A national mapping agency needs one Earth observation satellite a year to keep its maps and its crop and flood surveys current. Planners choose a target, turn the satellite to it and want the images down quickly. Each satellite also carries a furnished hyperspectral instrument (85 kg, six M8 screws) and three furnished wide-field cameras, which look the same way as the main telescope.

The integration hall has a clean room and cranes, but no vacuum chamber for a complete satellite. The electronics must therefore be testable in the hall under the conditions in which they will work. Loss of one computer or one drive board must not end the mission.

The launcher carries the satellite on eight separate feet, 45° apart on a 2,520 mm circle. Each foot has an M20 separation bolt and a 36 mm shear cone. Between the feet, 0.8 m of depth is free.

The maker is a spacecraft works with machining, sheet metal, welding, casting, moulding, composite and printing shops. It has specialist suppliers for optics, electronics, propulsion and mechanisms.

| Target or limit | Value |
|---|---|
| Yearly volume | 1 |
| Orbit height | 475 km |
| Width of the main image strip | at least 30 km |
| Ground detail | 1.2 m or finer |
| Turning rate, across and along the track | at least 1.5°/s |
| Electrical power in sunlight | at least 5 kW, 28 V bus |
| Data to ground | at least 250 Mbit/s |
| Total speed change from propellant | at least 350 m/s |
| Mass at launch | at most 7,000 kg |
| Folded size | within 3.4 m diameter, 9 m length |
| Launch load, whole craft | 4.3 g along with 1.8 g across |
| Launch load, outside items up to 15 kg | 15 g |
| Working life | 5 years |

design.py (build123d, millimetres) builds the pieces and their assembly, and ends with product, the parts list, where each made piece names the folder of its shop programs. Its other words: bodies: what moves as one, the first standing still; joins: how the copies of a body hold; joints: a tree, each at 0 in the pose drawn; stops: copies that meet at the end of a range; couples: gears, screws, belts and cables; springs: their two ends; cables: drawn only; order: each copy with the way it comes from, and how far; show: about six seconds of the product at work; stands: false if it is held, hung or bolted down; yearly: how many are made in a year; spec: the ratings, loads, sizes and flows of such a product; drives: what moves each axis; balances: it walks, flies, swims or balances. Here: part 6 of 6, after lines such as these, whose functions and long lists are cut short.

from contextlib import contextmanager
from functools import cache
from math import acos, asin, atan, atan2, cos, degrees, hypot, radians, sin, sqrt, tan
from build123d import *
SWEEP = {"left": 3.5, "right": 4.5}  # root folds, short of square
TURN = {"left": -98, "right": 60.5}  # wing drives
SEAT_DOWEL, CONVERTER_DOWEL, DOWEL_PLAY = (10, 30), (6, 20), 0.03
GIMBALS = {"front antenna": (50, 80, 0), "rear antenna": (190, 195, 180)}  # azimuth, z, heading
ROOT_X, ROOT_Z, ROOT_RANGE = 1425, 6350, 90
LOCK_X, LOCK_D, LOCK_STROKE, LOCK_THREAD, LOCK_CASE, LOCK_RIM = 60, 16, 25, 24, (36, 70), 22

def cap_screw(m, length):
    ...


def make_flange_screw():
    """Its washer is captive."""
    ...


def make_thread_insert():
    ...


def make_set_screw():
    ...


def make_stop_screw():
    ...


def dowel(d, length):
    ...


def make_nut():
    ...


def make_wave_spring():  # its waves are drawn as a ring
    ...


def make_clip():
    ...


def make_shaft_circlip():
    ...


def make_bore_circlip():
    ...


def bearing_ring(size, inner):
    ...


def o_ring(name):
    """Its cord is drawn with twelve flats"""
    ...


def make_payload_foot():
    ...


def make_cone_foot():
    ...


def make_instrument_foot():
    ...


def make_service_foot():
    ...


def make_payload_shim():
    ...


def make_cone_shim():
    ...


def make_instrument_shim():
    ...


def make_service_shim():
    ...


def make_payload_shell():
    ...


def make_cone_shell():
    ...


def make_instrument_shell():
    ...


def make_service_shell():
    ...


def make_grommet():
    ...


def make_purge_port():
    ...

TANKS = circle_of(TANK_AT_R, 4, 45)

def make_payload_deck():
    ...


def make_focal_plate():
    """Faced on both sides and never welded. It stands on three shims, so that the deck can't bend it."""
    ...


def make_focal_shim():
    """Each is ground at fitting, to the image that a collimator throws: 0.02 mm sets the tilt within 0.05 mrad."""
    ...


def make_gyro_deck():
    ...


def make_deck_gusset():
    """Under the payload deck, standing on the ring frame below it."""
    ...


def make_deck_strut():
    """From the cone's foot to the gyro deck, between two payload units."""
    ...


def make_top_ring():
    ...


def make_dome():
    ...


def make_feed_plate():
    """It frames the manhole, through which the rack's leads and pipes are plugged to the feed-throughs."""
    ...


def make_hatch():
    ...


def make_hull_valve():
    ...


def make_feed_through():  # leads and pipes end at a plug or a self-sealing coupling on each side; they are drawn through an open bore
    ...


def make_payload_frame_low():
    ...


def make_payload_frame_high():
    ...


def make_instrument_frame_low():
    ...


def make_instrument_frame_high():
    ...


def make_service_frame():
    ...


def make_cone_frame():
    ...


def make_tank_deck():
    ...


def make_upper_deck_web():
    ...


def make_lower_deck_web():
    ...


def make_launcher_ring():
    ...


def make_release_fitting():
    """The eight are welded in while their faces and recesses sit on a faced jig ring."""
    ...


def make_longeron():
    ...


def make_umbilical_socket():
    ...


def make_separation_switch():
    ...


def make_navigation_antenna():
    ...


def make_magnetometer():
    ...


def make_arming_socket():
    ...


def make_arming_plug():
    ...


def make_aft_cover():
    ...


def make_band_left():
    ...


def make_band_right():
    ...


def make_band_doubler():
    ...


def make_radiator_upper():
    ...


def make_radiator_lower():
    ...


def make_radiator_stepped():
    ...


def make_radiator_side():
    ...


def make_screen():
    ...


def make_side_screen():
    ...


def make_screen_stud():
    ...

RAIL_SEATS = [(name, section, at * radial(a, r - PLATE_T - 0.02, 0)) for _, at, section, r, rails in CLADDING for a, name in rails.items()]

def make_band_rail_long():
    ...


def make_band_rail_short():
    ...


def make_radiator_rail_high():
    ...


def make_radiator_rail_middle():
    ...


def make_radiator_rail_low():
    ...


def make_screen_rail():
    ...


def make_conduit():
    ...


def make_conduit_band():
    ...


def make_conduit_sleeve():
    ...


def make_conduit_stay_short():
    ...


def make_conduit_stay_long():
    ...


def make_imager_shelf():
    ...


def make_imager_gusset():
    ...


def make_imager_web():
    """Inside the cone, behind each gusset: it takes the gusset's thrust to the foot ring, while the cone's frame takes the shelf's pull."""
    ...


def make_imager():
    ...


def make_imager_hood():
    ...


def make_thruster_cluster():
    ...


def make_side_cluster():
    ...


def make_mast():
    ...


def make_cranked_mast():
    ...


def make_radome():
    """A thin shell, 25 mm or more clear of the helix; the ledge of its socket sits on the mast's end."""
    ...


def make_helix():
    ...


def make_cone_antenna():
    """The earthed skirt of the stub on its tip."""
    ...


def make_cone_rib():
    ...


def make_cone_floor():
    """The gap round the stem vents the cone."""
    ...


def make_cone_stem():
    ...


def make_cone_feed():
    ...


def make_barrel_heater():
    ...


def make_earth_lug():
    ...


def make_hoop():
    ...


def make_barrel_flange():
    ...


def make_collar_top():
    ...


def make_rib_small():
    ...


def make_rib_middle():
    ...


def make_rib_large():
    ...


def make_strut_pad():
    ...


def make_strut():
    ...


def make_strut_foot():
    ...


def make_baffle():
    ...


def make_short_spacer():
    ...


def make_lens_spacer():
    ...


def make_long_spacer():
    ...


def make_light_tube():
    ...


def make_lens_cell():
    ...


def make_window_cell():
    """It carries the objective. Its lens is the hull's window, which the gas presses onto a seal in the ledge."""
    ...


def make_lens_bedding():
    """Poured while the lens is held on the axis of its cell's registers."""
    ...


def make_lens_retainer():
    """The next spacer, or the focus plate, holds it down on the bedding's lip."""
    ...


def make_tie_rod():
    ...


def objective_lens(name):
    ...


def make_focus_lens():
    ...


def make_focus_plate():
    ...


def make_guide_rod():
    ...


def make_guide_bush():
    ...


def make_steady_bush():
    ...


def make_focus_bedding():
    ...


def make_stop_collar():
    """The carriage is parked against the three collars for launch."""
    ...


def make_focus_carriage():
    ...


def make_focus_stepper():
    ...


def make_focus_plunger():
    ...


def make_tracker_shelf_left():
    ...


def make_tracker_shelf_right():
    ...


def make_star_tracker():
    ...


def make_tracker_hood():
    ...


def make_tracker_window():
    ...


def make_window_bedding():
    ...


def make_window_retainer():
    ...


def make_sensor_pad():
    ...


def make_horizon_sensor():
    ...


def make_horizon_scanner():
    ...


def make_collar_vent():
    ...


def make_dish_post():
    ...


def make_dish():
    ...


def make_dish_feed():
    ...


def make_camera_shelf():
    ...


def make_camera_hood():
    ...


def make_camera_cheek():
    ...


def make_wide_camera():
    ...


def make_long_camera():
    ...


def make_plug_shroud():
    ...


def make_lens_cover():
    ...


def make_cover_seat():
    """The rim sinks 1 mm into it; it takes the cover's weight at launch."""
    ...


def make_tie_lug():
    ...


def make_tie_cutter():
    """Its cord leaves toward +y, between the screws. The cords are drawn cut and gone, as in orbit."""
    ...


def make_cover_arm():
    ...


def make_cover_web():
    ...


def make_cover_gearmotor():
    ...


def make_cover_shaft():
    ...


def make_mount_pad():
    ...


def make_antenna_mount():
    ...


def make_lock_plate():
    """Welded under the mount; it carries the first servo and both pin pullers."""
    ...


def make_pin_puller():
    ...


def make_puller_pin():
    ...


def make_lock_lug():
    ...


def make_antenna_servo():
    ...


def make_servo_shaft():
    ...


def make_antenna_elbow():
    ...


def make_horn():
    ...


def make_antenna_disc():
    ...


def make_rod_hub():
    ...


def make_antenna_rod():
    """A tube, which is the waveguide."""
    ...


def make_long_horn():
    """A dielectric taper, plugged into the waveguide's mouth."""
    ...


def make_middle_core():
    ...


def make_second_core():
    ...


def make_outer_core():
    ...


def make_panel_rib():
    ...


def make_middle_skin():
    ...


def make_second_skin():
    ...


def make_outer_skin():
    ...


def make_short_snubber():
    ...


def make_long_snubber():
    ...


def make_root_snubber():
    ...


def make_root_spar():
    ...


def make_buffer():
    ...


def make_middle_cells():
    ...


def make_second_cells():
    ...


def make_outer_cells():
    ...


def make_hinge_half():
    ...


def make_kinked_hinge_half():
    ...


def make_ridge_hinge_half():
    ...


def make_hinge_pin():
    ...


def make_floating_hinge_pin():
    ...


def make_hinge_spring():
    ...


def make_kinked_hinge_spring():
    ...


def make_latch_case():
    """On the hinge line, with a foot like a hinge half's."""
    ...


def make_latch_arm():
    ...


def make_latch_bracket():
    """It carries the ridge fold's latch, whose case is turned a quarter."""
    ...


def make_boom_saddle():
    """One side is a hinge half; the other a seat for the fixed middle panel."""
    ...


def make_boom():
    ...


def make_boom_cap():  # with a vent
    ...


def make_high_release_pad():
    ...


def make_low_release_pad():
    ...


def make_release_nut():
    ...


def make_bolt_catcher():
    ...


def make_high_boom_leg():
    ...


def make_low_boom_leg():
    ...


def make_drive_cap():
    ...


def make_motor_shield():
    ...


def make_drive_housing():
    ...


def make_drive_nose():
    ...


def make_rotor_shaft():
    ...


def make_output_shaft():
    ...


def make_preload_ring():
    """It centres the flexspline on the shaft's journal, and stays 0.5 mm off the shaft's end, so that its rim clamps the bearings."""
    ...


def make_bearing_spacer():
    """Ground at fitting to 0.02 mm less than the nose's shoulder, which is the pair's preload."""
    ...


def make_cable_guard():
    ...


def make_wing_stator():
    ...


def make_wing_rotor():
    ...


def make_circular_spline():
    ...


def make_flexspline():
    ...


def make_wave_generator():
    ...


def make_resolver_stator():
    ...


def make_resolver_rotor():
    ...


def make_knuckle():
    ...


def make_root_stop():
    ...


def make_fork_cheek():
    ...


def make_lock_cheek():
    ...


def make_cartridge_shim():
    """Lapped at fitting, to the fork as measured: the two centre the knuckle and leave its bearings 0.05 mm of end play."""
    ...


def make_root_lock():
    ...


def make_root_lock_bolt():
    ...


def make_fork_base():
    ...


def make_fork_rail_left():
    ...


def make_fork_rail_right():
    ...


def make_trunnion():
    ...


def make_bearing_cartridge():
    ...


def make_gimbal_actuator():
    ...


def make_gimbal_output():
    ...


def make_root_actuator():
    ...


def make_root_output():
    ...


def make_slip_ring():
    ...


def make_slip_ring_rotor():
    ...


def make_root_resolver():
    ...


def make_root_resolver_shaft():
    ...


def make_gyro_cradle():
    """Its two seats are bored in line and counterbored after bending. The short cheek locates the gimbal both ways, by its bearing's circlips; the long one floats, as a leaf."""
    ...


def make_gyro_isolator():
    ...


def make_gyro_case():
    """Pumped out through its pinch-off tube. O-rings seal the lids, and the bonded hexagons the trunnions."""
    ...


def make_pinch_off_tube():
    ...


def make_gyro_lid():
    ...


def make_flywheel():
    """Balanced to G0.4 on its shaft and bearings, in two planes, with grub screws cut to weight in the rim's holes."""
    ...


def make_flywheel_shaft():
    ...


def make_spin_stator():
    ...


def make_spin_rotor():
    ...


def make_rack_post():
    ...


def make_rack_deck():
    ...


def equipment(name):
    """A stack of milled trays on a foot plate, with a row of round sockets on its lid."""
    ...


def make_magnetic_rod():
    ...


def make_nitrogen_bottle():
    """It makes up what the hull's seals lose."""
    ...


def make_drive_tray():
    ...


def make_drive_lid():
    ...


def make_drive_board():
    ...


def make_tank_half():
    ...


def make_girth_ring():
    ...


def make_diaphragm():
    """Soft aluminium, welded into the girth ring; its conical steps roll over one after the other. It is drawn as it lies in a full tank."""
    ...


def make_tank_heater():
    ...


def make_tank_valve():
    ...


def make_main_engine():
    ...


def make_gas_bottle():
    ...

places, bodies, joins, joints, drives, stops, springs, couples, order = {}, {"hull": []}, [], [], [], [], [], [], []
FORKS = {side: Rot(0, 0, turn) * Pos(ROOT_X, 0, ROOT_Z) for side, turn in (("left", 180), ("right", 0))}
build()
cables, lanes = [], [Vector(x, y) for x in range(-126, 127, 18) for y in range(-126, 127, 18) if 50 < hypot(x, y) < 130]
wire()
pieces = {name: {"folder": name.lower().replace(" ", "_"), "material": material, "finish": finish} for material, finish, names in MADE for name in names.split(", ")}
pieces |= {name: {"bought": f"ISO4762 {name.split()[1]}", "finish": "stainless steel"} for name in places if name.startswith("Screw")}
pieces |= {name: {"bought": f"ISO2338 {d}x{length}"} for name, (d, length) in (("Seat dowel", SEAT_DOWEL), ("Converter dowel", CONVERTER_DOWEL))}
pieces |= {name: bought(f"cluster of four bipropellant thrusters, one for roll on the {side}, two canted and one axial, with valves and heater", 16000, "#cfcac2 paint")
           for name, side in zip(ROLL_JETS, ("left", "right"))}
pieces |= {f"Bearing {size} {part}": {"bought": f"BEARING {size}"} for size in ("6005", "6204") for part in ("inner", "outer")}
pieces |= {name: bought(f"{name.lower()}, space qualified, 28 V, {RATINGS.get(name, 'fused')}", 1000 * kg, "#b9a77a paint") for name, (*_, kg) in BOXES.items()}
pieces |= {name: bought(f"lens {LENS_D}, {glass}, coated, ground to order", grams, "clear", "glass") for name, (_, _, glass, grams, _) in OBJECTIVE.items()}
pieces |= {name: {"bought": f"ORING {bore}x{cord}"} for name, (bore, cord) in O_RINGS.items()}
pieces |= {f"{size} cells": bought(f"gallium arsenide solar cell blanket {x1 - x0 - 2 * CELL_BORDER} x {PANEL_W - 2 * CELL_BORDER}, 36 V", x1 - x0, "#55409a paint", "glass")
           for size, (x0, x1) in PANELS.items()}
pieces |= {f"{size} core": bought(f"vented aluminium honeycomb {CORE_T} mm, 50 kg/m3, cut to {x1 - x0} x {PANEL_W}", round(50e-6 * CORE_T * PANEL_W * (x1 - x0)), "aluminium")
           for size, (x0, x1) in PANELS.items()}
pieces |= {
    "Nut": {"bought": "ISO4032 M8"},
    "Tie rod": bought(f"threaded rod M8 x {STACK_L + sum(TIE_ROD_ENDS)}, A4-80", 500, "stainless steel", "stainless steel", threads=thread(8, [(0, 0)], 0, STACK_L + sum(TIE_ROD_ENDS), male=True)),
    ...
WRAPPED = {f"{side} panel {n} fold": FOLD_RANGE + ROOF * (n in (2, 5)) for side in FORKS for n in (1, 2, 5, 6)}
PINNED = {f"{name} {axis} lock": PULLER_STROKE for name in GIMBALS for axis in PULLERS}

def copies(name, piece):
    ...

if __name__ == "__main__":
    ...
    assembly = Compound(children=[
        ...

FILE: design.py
        *copies("Screw M8x12", cap_screw(8, 12)),  # Screw M8x12
        *copies("Rib small", make_rib_small()),  # Rib small
        *copies("Sensor pad", make_sensor_pad()),  # Sensor pad
        *copies("Rib middle", make_rib_middle()),  # Rib middle
        *copies("Tracker shelf left", make_tracker_shelf_left()),  # Tracker shelf left
        *copies("Tracker shelf right", make_tracker_shelf_right()),  # Tracker shelf right
        *copies("Rib large", make_rib_large()),  # Rib large
        *copies("Collar top", make_collar_top()),  # Collar top
        *copies("Dish post", make_dish_post()),  # Dish post
        *copies("Hoop", make_hoop()),  # Hoop
        *copies("Earth lug", make_earth_lug()),  # Earth lug
        *copies("Strut pad", make_strut_pad()),  # Strut pad
        *copies("Strut", make_strut()),  # Strut
        *copies("Strut foot", make_strut_foot()),  # Strut foot
        *copies("Barrel flange", make_barrel_flange()),  # Barrel flange
        *copies("Camera shelf", make_camera_shelf()),  # Camera shelf
        *copies("Plug shroud", make_plug_shroud()),  # Plug shroud
        *copies("Camera cheek", make_camera_cheek()),  # Camera cheek
        *copies("Cover web", make_cover_web()),  # Cover web
        *copies("Mount pad", make_mount_pad()),  # Mount pad
        *copies("Antenna mount", make_antenna_mount()),  # Antenna mount
        *copies("Lock plate", make_lock_plate()),  # Lock plate
        *copies("Tie lug", make_tie_lug()),  # Tie lug
        *copies("Barrel heater", make_barrel_heater()),  # Barrel heater
        *copies("Window seal", o_ring("Window seal")),  # Window seal
        *copies("Window cell", make_window_cell()),  # Window cell
        *copies("Lens seal", o_ring("Lens seal")),  # Lens seal
        *copies("Sixth lens", objective_lens("Sixth lens")),  # Sixth lens
        *copies("Lens bedding", make_lens_bedding()),  # Lens bedding
        *copies("Lens retainer", make_lens_retainer()),  # Lens retainer
        *copies("Long spacer", make_long_spacer()),  # Long spacer
        *copies("Lens cell", make_lens_cell()),  # Lens cell
        *copies("Fifth lens", objective_lens("Fifth lens")),  # Fifth lens
        *copies("Fourth lens", objective_lens("Fourth lens")),  # Fourth lens
        *copies("Lens spacer", make_lens_spacer()),  # Lens spacer
        *copies("Third lens", objective_lens("Third lens")),  # Third lens
        *copies("Second lens", objective_lens("Second lens")),  # Second lens
        *copies("Short spacer", make_short_spacer()),  # Short spacer
        *copies("First lens", objective_lens("First lens")),  # First lens
        *copies("Tie rod", make_tie_rod()),  # Tie rod
        *copies("Nut", make_nut()),  # Nut
        *copies("Baffle", make_baffle()),  # Baffle
        *copies("Focus plate", make_focus_plate()),  # Focus plate
        *copies("Guide rod", make_guide_rod()),  # Guide rod
        *copies("Focus stepper", make_focus_stepper()),  # Focus stepper
        *copies("Focus plunger", make_focus_plunger()),  # Focus plunger
        *copies("Screw M6x16", cap_screw(6, 16)),  # Screw M6x16
        *copies("Screw M6x35", cap_screw(6, 35)),  # Screw M6x35
        *copies("Focus carriage", make_focus_carriage()),  # Focus carriage
        *copies("Guide bush", make_guide_bush()),  # Guide bush
        *copies("Steady bush", make_steady_bush()),  # Steady bush
        *copies("Focus lens", make_focus_lens()),  # Focus lens
        *copies("Focus bedding", make_focus_bedding()),  # Focus bedding
        *copies("Stop collar", make_stop_collar()),  # Stop collar
        *copies("Set screw", make_set_screw()),  # Set screw
        *copies("Payload shim", make_payload_shim()),  # Payload shim
        *copies("Payload seal", o_ring("Payload seal")),  # Payload seal
        *copies("Payload foot", make_payload_foot()),  # Payload foot
        *copies("Payload shell", make_payload_shell()),  # Payload shell
        *copies("Payload frame low", make_payload_frame_low()),  # Payload frame low
        *copies("Payload frame high", make_payload_frame_high()),  # Payload frame high
        *copies("Screen rail", make_screen_rail()),  # Screen rail
        *copies("Low release pad", make_low_release_pad()),  # Low release pad
        *copies("Feed through", make_feed_through()),  # Feed through

        *copies("Purge port", make_purge_port()),  # Purge port
        *copies("Deck gusset", make_deck_gusset()),  # Deck gusset
        *copies("Payload deck", make_payload_deck()),  # Payload deck
        *copies("Light tube", make_light_tube()),  # Light tube
        *copies("Screw M8x35", cap_screw(8, 35)),  # Screw M8x35
        *copies("Seat dowel", dowel(*SEAT_DOWEL)),  # Seat dowel
        *copies("Focal shim", make_focal_shim()),  # Focal shim
        *copies("Focal plate", make_focal_plate()),  # Focal plate
        *copies("Screw M8x50", cap_screw(8, 50)),  # Screw M8x50
        *copies("Converter dowel", dowel(*CONVERTER_DOWEL)),  # Converter dowel
        *copies("Video processor", equipment("Video processor")),  # Video processor
        *copies("Screw M8x20", cap_screw(8, 20)),  # Screw M8x20
        *copies("Mass memory", equipment("Mass memory")),  # Mass memory
        *copies("Transmitter", equipment("Transmitter")),  # Transmitter
        *copies("Heater controller", equipment("Heater controller")),  # Heater controller
        *copies("Focal converter", equipment("Focal converter")),  # Focal converter
        *copies("Bay cooler", equipment("Bay cooler")),  # Bay cooler
        *copies("Cone shim", make_cone_shim()),  # Cone shim
        *copies("Cone seal", o_ring("Cone seal")),  # Cone seal
        *copies("Cone foot", make_cone_foot()),  # Cone foot
        *copies("Cone shell", make_cone_shell()),  # Cone shell
        *copies("Cone frame", make_cone_frame()),  # Cone frame
        *copies("Imager web", make_imager_web()),  # Imager web
        *copies("Conduit stay long", make_conduit_stay_long()),  # Conduit stay long
        *copies("Conduit sleeve", make_conduit_sleeve()),  # Conduit sleeve
        *copies("Imager gusset", make_imager_gusset()),  # Imager gusset
        *copies("Imager shelf", make_imager_shelf()),  # Imager shelf
        *copies("Deck strut", make_deck_strut()),  # Deck strut
        *copies("Gyro deck", make_gyro_deck()),  # Gyro deck
        *copies("Rack post", make_rack_post()),  # Rack post
        *copies("Screw M8x30", cap_screw(8, 30)),  # Screw M8x30
        *copies("Magnetic rod", make_magnetic_rod()),  # Magnetic rod
        *copies("Gyro isolator", make_gyro_isolator()),  # Gyro isolator
        *copies("Gyro cradle", make_gyro_cradle()),  # Gyro cradle
        *copies("Gyro case", make_gyro_case()),  # Gyro case
        *copies("Pinch off tube", make_pinch_off_tube()),  # Pinch off tube
        *copies("Gyro seal", o_ring("Gyro seal")),  # Gyro seal
        *copies("Gyro lid", make_gyro_lid()),  # Gyro lid
        *copies("Screw M6x20", cap_screw(6, 20)),  # Screw M6x20
        *copies("Flywheel shaft", make_flywheel_shaft()),  # Flywheel shaft
        *copies("Flywheel", make_flywheel()),  # Flywheel
        *copies("Spin rotor", make_spin_rotor()),  # Spin rotor
        *copies("Bearing 6204 outer", bearing_ring("6204", False)),  # Bearing 6204 outer
        *copies("Bearing 6204 inner", bearing_ring("6204", True)),  # Bearing 6204 inner
        *copies("Wave spring", make_wave_spring()),  # Wave spring
        *copies("Spin stator", make_spin_stator()),  # Spin stator
        *copies("Trunnion", make_trunnion()),  # Trunnion
        *copies("Bearing 6005 outer", bearing_ring("6005", False)),  # Bearing 6005 outer
        *copies("Bearing 6005 inner", bearing_ring("6005", True)),  # Bearing 6005 inner
        *copies("Bearing cartridge", make_bearing_cartridge()),  # Bearing cartridge
        *copies("Gimbal actuator", make_gimbal_actuator()),  # Gimbal actuator
        *copies("Gimbal output", make_gimbal_output()),  # Gimbal output
        *copies("Screw M6x30", cap_screw(6, 30)),  # Screw M6x30
        *copies("Bore circlip", make_bore_circlip()),  # Bore circlip
        *copies("Shaft circlip", make_shaft_circlip()),  # Shaft circlip
        *copies("Slip ring", make_slip_ring()),  # Slip ring
        *copies("Slip ring rotor", make_slip_ring_rotor()),  # Slip ring rotor
        *copies("Screw M8x25", cap_screw(8, 25)),  # Screw M8x25
        *copies("Battery", equipment("Battery")),  # Battery
        *copies("Navigation receiver", equipment("Navigation receiver")),  # Navigation receiver
        *copies("Rack deck", make_rack_deck()),  # Rack deck
        *copies("Drive tray", make_drive_tray()),  # Drive tray
        *copies("Drive board", make_drive_board()),  # Drive board
        *copies("Screw M3x8", cap_screw(3, 8)),  # Screw M3x8
        *copies("Drive lid", make_drive_lid()),  # Drive lid
        *copies("Screw M4x10", cap_screw(4, 10)),  # Screw M4x10
        *copies("Nitrogen bottle", make_nitrogen_bottle()),  # Nitrogen bottle
        *copies("Computer", equipment("Computer")),  # Computer
        *copies("Gyro driver", equipment("Gyro driver")),  # Gyro driver
        *copies("Command receiver", equipment("Command receiver")),  # Command receiver
        *copies("Power regulator", equipment("Power regulator")),  # Power regulator
        *copies("Distribution unit", equipment("Distribution unit")),  # Distribution unit
        *copies("Rate gyro unit", equipment("Rate gyro unit")),  # Rate gyro unit
        *copies("Heat exchanger", equipment("Heat exchanger")),  # Heat exchanger
        *copies("Drive selector", equipment("Drive selector")),  # Drive selector
        *copies("Telemetry transmitter", equipment("Telemetry transmitter")),  # Telemetry transmitter
        *copies("Instrument shim", make_instrument_shim()),  # Instrument shim
        *copies("Instrument seal", o_ring("Instrument seal")),  # Instrument seal
        *copies("Instrument foot", make_instrument_foot()),  # Instrument foot
        *copies("Instrument shell", make_instrument_shell()),  # Instrument shell
        *copies("Instrument frame low", make_instrument_frame_low()),  # Instrument frame low
        *copies("Instrument frame high", make_instrument_frame_high()),  # Instrument frame high
        *copies("Radiator rail high", make_radiator_rail_high()),  # Radiator rail high
        *copies("Radiator rail low", make_radiator_rail_low()),  # Radiator rail low
        *copies("Radiator rail middle", make_radiator_rail_middle()),  # Radiator rail middle
        *copies("High release pad", make_high_release_pad()),  # High release pad
        *copies("Conduit stay short", make_conduit_stay_short()),  # Conduit stay short
        *copies("Dome", make_dome()),  # Dome
        *copies("Feed plate", make_feed_plate()),  # Feed plate
        *copies("Top ring", make_top_ring()),  # Top ring
        *copies("Thread insert", make_thread_insert()),  # Thread insert
        *copies("Flange screw", make_flange_screw()),  # Flange screw
        *copies("Hatch seal", o_ring("Hatch seal")),  # Hatch seal
        *copies("Hatch", make_hatch()),  # Hatch
        *copies("Hull valve", make_hull_valve()),  # Hull valve
        *copies("Service shim", make_service_shim()),  # Service shim
        *copies("Service foot", make_service_foot()),  # Service foot
        *copies("Service shell", make_service_shell()),  # Service shell
        *copies("Service frame", make_service_frame()),  # Service frame
        *copies("Band rail long", make_band_rail_long()),  # Band rail long
        *copies("Band rail short", make_band_rail_short()),  # Band rail short
        *copies("Tank deck", make_tank_deck()),  # Tank deck
        *copies("Upper deck web", make_upper_deck_web()),  # Upper deck web
        *copies("Lower deck web", make_lower_deck_web()),  # Lower deck web
        *copies("Longeron", make_longeron()),  # Longeron
        *copies("Launcher ring", make_launcher_ring()),  # Launcher ring
        *copies("Release fitting", make_release_fitting()),  # Release fitting
        *copies("Fork rail left", make_fork_rail_left()),  # Fork rail left
        *copies("Fork rail right", make_fork_rail_right()),  # Fork rail right
        *copies("Girth ring", make_girth_ring()),  # Girth ring
        *copies("Diaphragm", make_diaphragm()),  # Diaphragm
        *copies("Tank half", make_tank_half()),  # Tank half
        *copies("Tank valve", make_tank_valve()),  # Tank valve
        *copies("Tank heater", make_tank_heater()),  # Tank heater
        *copies("Main engine", make_main_engine()),  # Main engine
        *copies("Gas bottle", make_gas_bottle()),  # Gas bottle
        *copies("Coolant pump", equipment("Coolant pump")),  # Coolant pump
        *copies("Grommet", make_grommet()),  # Grommet
        *copies("Mast", make_mast()),  # Mast
        *copies("Helix", make_helix()),  # Helix
        *copies("Radome", make_radome()),  # Radome
        *copies("Cranked mast", make_cranked_mast()),  # Cranked mast
        *copies("Cone stem", make_cone_stem()),  # Cone stem
        *copies("Aft cover", make_aft_cover()),  # Aft cover
        *copies("Screw M8x16", cap_screw(8, 16)),  # Screw M8x16
        *copies("Cone antenna", make_cone_antenna()),  # Cone antenna
        *copies("Cone floor", make_cone_floor()),  # Cone floor
        *copies("Cone rib", make_cone_rib()),  # Cone rib
        *copies("Cone feed", make_cone_feed()),  # Cone feed
        *copies("Thruster cluster", make_thruster_cluster()),  # Thruster cluster
        *copies("Side cluster", make_side_cluster()),  # Side cluster
        *copies("Umbilical socket", make_umbilical_socket()),  # Umbilical socket
        *copies("Separation switch", make_separation_switch()),  # Separation switch
        *copies("Navigation antenna", make_navigation_antenna()),  # Navigation antenna
        *copies("Magnetometer", make_magnetometer()),  # Magnetometer
        *copies("Arming socket", make_arming_socket()),  # Arming socket
        *copies("Release nut", make_release_nut()),  # Release nut
        *copies("Screen", make_screen()),  # Screen
        *copies("Side screen", make_side_screen()),  # Side screen
        *copies("Screen stud", make_screen_stud()),  # Screen stud
        *copies("Band left", make_band_left()),  # Band left
        *copies("Band right", make_band_right()),  # Band right
        *copies("Radiator upper", make_radiator_upper()),  # Radiator upper
        *copies("Radiator lower", make_radiator_lower()),  # Radiator lower
        *copies("Conduit", make_conduit()),  # Conduit
        *copies("Conduit band", make_conduit_band()),  # Conduit band
        *copies("Radiator stepped", make_radiator_stepped()),  # Radiator stepped
        *copies("Radiator side", make_radiator_side()),  # Radiator side
        *copies("Band doubler", make_band_doubler()),  # Band doubler
        *copies("Collar vent", make_collar_vent()),  # Collar vent
        *copies("Imager", make_imager()),  # Imager
        *copies("Imager hood", make_imager_hood()),  # Imager hood
        *copies("Star tracker", make_star_tracker()),  # Star tracker
        *copies("Tracker hood", make_tracker_hood()),  # Tracker hood
        *copies("Tracker window", make_tracker_window()),  # Tracker window
        *copies("Window bedding", make_window_bedding()),  # Window bedding
        *copies("Window retainer", make_window_retainer()),  # Window retainer
        *copies("Screw M6x25", cap_screw(6, 25)),  # Screw M6x25
        *copies("Horizon sensor", make_horizon_sensor()),  # Horizon sensor
        *copies("Horizon scanner", make_horizon_scanner()),  # Horizon scanner
        *copies("Dish", make_dish()),  # Dish
        *copies("Dish feed", make_dish_feed()),  # Dish feed
        *copies("Wide camera", make_wide_camera()),  # Wide camera
        *copies("Long camera", make_long_camera()),  # Long camera
        *copies("Camera hood", make_camera_hood()),  # Camera hood
        *copies("Screw M5x12", cap_screw(5, 12)),  # Screw M5x12
        *copies("Cover gearmotor", make_cover_gearmotor()),  # Cover gearmotor
        *copies("Cover shaft", make_cover_shaft()),  # Cover shaft
        *copies("Cover seat", make_cover_seat()),  # Cover seat
        *copies("Tie cutter", make_tie_cutter()),  # Tie cutter
        *copies("Cover arm", make_cover_arm()),  # Cover arm
        *copies("Lens cover", make_lens_cover()),  # Lens cover
        *copies("Pin puller", make_pin_puller()),  # Pin puller
        *copies("Puller pin", make_puller_pin()),  # Puller pin
        *copies("Antenna servo", make_antenna_servo()),  # Antenna servo
        *copies("Servo shaft", make_servo_shaft()),  # Servo shaft
        *copies("Antenna elbow", make_antenna_elbow()),  # Antenna elbow
        *copies("Lock lug", make_lock_lug()),  # Lock lug
        *copies("Screw M4x14", cap_screw(4, 14)),  # Screw M4x14
        *copies("Horn", make_horn()),  # Horn
        *copies("Antenna disc", make_antenna_disc()),  # Antenna disc
        *copies("Rod hub", make_rod_hub()),  # Rod hub
        *copies("Antenna rod", make_antenna_rod()),  # Antenna rod
        *copies("Long horn", make_long_horn()),  # Long horn
        *copies("Fork base", make_fork_base()),  # Fork base
        *copies("Fork cheek", make_fork_cheek()),  # Fork cheek
        *copies("Lock cheek", make_lock_cheek()),  # Lock cheek
        *copies("Root stop", make_root_stop()),  # Root stop
        *copies("Drive housing", make_drive_housing()),  # Drive housing
        *copies("Wing stator", make_wing_stator()),  # Wing stator
        *copies("Rotor shaft", make_rotor_shaft()),  # Rotor shaft
        *copies("Wing rotor", make_wing_rotor()),  # Wing rotor
        *copies("Bearing 6806 outer", bearing_ring("6806", False)),  # Bearing 6806 outer
        *copies("Bearing 6806 inner", bearing_ring("6806", True)),  # Bearing 6806 inner
        *copies("Motor shield", make_motor_shield()),  # Motor shield
        *copies("Knuckle", make_knuckle()),  # Knuckle
        *copies("Drive cap", make_drive_cap()),  # Drive cap
        *copies("Screw M5x35", cap_screw(5, 35)),  # Screw M5x35
        *copies("Circular spline", make_circular_spline()),  # Circular spline
        *copies("Screw M5x25", cap_screw(5, 25)),  # Screw M5x25
        *copies("Wave generator", make_wave_generator()),  # Wave generator
        *copies("Resolver stator", make_resolver_stator()),  # Resolver stator
        *copies("Output shaft", make_output_shaft()),  # Output shaft
        *copies("Bearing 7012 outer", bearing_ring("7012", False)),  # Bearing 7012 outer
        *copies("Bearing 7012 inner", bearing_ring("7012", True)),  # Bearing 7012 inner
        *copies("Drive nose", make_drive_nose()),  # Drive nose
        *copies("Bearing spacer", make_bearing_spacer()),  # Bearing spacer
        *copies("Preload ring", make_preload_ring()),  # Preload ring
        *copies("Resolver rotor", make_resolver_rotor()),  # Resolver rotor
        *copies("Flexspline", make_flexspline()),  # Flexspline
        *copies("Cable guard", make_cable_guard()),  # Cable guard
        *copies("Screw M5x60", cap_screw(5, 60)),  # Screw M5x60
        *copies("Cartridge shim", make_cartridge_shim()),  # Cartridge shim
        *copies("Root actuator", make_root_actuator()),  # Root actuator
        *copies("Root output", make_root_output()),  # Root output
        *copies("Root resolver", make_root_resolver()),  # Root resolver
        *copies("Root resolver shaft", make_root_resolver_shaft()),  # Root resolver shaft
        *copies("Stop screw", make_stop_screw()),  # Stop screw
        *copies("Root lock", make_root_lock()),  # Root lock
        *copies("Root lock bolt", make_root_lock_bolt()),  # Root lock bolt
        *copies("Boom", make_boom()),  # Boom
        *copies("High boom leg", make_high_boom_leg()),  # High boom leg
        *copies("Boom saddle", make_boom_saddle()),  # Boom saddle
        *copies("Latch bracket", make_latch_bracket()),  # Latch bracket
        *copies("Low boom leg", make_low_boom_leg()),  # Low boom leg
        *copies("Boom cap", make_boom_cap()),  # Boom cap
        *copies("Bolt catcher", make_bolt_catcher()),  # Bolt catcher
        *copies("Middle skin", make_middle_skin()),  # Middle skin
        *copies("Panel rib", make_panel_rib()),  # Panel rib
        *copies("Root spar", make_root_spar()),  # Root spar
        *copies("Middle core", make_middle_core()),  # Middle core
        *copies("Middle cells", make_middle_cells()),  # Middle cells
        *copies("Kinked hinge half", make_kinked_hinge_half()),  # Kinked hinge half
        *copies("Hinge pin", make_hinge_pin()),  # Hinge pin
        *copies("Kinked hinge spring", make_kinked_hinge_spring()),  # Kinked hinge spring
        *copies("Clip", make_clip()),  # Clip
        *copies("Floating hinge pin", make_floating_hinge_pin()),  # Floating hinge pin
        *copies("Latch case", make_latch_case()),  # Latch case
        *copies("Latch arm", make_latch_arm()),  # Latch arm
        *copies("Second skin", make_second_skin()),  # Second skin
        *copies("Second core", make_second_core()),  # Second core
        *copies("Second cells", make_second_cells()),  # Second cells
        *copies("Short snubber", make_short_snubber()),  # Short snubber
        *copies("Buffer", make_buffer()),  # Buffer
        *copies("Long snubber", make_long_snubber()),  # Long snubber
        *copies("Root snubber", make_root_snubber()),  # Root snubber
        *copies("Hinge half", make_hinge_half()),  # Hinge half
        *copies("Hinge spring", make_hinge_spring()),  # Hinge spring
        *copies("Outer skin", make_outer_skin()),  # Outer skin
        *copies("Outer core", make_outer_core()),  # Outer core
        *copies("Outer cells", make_outer_cells()),  # Outer cells
        *copies("Ridge hinge half", make_ridge_hinge_half()),  # Ridge hinge half
        *copies("Arming plug", make_arming_plug()),  # Arming plug
    ])

product = {
    "name": "Earth observation satellite",
    "yearly": 1,
    "balances": True,
    "stands": False,
    "pieces": pieces, "bodies": bodies, "joins": joins, "joints": joints, "stops": stops, "springs": springs, "couples": couples, "drives": drives, "cables": cables, "order": order,
    "show": [
        {"move": {f"{side} wing turn": -TURN[side] for side in FORKS}, "seconds": 0.5},
        {"move": WRAPPED | PINNED | {f"{side} root fold": ROOT_RANGE - SWEEP[side] for side in FORKS}, "seconds": 1},
        {"move": dict.fromkeys(WRAPPED, 0), "seconds": 0.7},
        {"move": dict.fromkeys(PINNED, 0) | {f"{side} root fold": -SWEEP[side] for side in FORKS}, "seconds": 0.9},
        {"move": {"left root lock": LOCK_STROKE, "right root lock": LOCK_STROKE, "lens cover": 130, "focus": 3, "left wing turn": 35, "right wing turn": 0}, "seconds": 0.9},
        {"move": {"left wing turn": -100, "right wing turn": 130, "front antenna azimuth": -100, "front antenna elevation": 50, "rear antenna azimuth": -30, "rear antenna elevation": -50,
                  **{f"gyro {k} gimbal": 90 for k in range(1, 5)}, **{f"gyro {k} rotor": 720 for k in range(1, 5)}}, "seconds": 1.4},
        {"move": {"left wing turn": -40, "right wing turn": 60, **{f"{name} {axis}": 0 for name in GIMBALS for axis in ("azimuth", "elevation")}}, "seconds": 0.7},
        {"move": {"lens cover": 0, "focus": 0, "left wing turn": 0, "right wing turn": 0}, "seconds": 0.7},
    ],
    "spec": {"grams": 5455000, "volts": 28,  # an estimate of the dry mass: 6355 kg at launch less 900 kg of propellant
             "hot": {"Barrel heater-1": 25, **{f"Tank heater-{k + 1}": 40 for k in range(len(TANKS))}}},
}
